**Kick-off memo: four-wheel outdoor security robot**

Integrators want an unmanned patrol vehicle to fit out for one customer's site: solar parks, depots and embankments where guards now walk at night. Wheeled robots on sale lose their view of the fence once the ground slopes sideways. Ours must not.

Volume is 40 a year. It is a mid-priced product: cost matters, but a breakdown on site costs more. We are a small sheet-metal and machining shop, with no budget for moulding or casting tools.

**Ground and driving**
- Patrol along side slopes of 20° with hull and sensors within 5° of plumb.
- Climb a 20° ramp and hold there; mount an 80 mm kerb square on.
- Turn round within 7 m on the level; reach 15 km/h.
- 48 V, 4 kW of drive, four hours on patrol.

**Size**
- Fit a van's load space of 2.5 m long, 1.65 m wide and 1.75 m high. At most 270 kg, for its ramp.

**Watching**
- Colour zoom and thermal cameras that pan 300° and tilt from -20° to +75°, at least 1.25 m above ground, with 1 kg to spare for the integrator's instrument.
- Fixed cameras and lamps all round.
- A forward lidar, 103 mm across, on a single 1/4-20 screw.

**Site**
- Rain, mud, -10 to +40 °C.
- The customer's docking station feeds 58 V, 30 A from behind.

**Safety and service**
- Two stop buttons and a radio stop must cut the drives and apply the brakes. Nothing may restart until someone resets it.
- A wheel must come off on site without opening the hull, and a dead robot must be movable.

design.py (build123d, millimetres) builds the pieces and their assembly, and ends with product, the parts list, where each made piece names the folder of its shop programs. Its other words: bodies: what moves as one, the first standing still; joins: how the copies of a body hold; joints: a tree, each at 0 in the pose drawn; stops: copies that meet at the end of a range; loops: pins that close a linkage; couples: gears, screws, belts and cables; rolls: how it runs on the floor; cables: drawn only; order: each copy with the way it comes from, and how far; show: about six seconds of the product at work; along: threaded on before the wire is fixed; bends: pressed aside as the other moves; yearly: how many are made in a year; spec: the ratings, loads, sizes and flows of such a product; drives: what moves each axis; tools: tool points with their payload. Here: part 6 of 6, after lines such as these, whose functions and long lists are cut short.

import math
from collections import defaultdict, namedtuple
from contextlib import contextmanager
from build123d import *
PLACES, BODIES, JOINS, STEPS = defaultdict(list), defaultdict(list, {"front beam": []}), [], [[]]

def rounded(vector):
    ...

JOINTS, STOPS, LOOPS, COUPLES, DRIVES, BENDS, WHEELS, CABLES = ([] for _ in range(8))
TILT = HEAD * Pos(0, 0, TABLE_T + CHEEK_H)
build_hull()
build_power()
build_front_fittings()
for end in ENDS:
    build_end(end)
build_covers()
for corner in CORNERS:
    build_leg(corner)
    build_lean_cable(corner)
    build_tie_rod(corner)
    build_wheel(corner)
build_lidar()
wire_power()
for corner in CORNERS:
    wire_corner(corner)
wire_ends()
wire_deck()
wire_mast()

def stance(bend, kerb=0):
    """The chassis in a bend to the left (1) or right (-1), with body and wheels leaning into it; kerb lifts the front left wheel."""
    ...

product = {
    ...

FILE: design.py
    "tools": [{"on": "Pod plate-1", "at": rounded(TILT.position), "payload_kg": 1}],
    # Supply: two battery modules in series, 51.2 V 80 Ah. Plus runs through the 125 A fuse and the isolator, minus through the battery manager (150 A, peak 350 A),
    #   which also takes the cell taps; 25 mm2 single cores. In frost it blocks charging and feeds the modules' heaters from the docking contacts until the cells reach 5 C. Every way of the power bar has its own fuse; the hull carries no current.
    # Permanent 48 V rail of the power bar, ahead of the contactors: the two converters and the docking contacts (30 A).
    # Switched 48 V rail, behind both contactors in series: four motor controllers (30 A, peak 75 A; 2 x 6 mm2), cooled by the hull's sides, each with one 10 mm cable to its
    #   hub motor (3 x 6 mm2 in FEP, 3.8 across, with five Hall cores between them); two steering servos with their own drives, brakes and encoders (10 A, peak 25 A; 2 x 2.5 mm2);
    #   the brake unit (2.5 A). The computer releases the brakes whenever it steers, since the tyres roll round the kingpins.
    #   On slopes it steers only while driving, and it closes the brakes when the robot rolls faster than set or the wrong way.
    # 24 V rail, 20 A: safety relay, side lamps, signal strip, beacon, and the mast controller (10 A), which drives the twelve lamps, the horn and the
    #   pan and tilt motors (1 A each, encoders in the same lead) and feeds the camera switch. That steps up to 48 V PoE: 3 W for each of the four dome cameras, and 8 W
    #   for the video encoder in each pod, which gives its camera block 12 V and puts its video on the network.
    # 12 V rail, 12 A: both computers, the router and the CAN hub, which feeds radar, inertial unit and swivel sensors; the navigation computer feeds the lidar.
    # CAN hub, a port each: navigation computer, controllers, servos, brake unit, battery manager, inertial unit, radar, swivel sensors.
    # Ethernet: lidar to navigation computer; both computers to the router; video computer and mast controller to the camera switch.
    # Stop circuit: each of the safety relay's two channels runs through one contact of both buttons and of the radio stop, and holds one contactor. A stop, or a missing
    #   heartbeat from the navigation computer, drops both: the drives are cut and the springs close the four calipers; a third output cuts the pan and tilt motors.
    #   The relay stays off until the reset button on the deck, or the radio's own, is pressed and let go, and only if both contactors' mirror contacts have closed.
    "cables": CABLES,
    "order": STEPS[0],
    "show": [{"move": {"roll": 900, "pan": 60, "tilt": 10, **stance(0, kerb=6)}, "seconds": 1},
             {"move": {"roll": 1500, "pan": 95, "tilt": -15, **stance(0)}, "seconds": 0.8},
             {"move": {"roll": 2200, "pan": 30, "tilt": 20, **stance(1)}, "seconds": 1.2},
             {"move": {"roll": 2800, "pan": -40, "tilt": 55, **stance(0)}, "seconds": 1},
             {"move": {"roll": 3500, "pan": -95, "tilt": 15, **stance(-1)}, "seconds": 1.2},
             {"move": {"roll": 4100, "pan": 0, "tilt": 0, **stance(0)}, "seconds": 1.2}, {"light": True, "seconds": 0.6}],
    "spec": {"grams": 210000, "size": [1380, 2090, 1545], "volts": 48, "watts": 4000, "run_hours": 4},
}
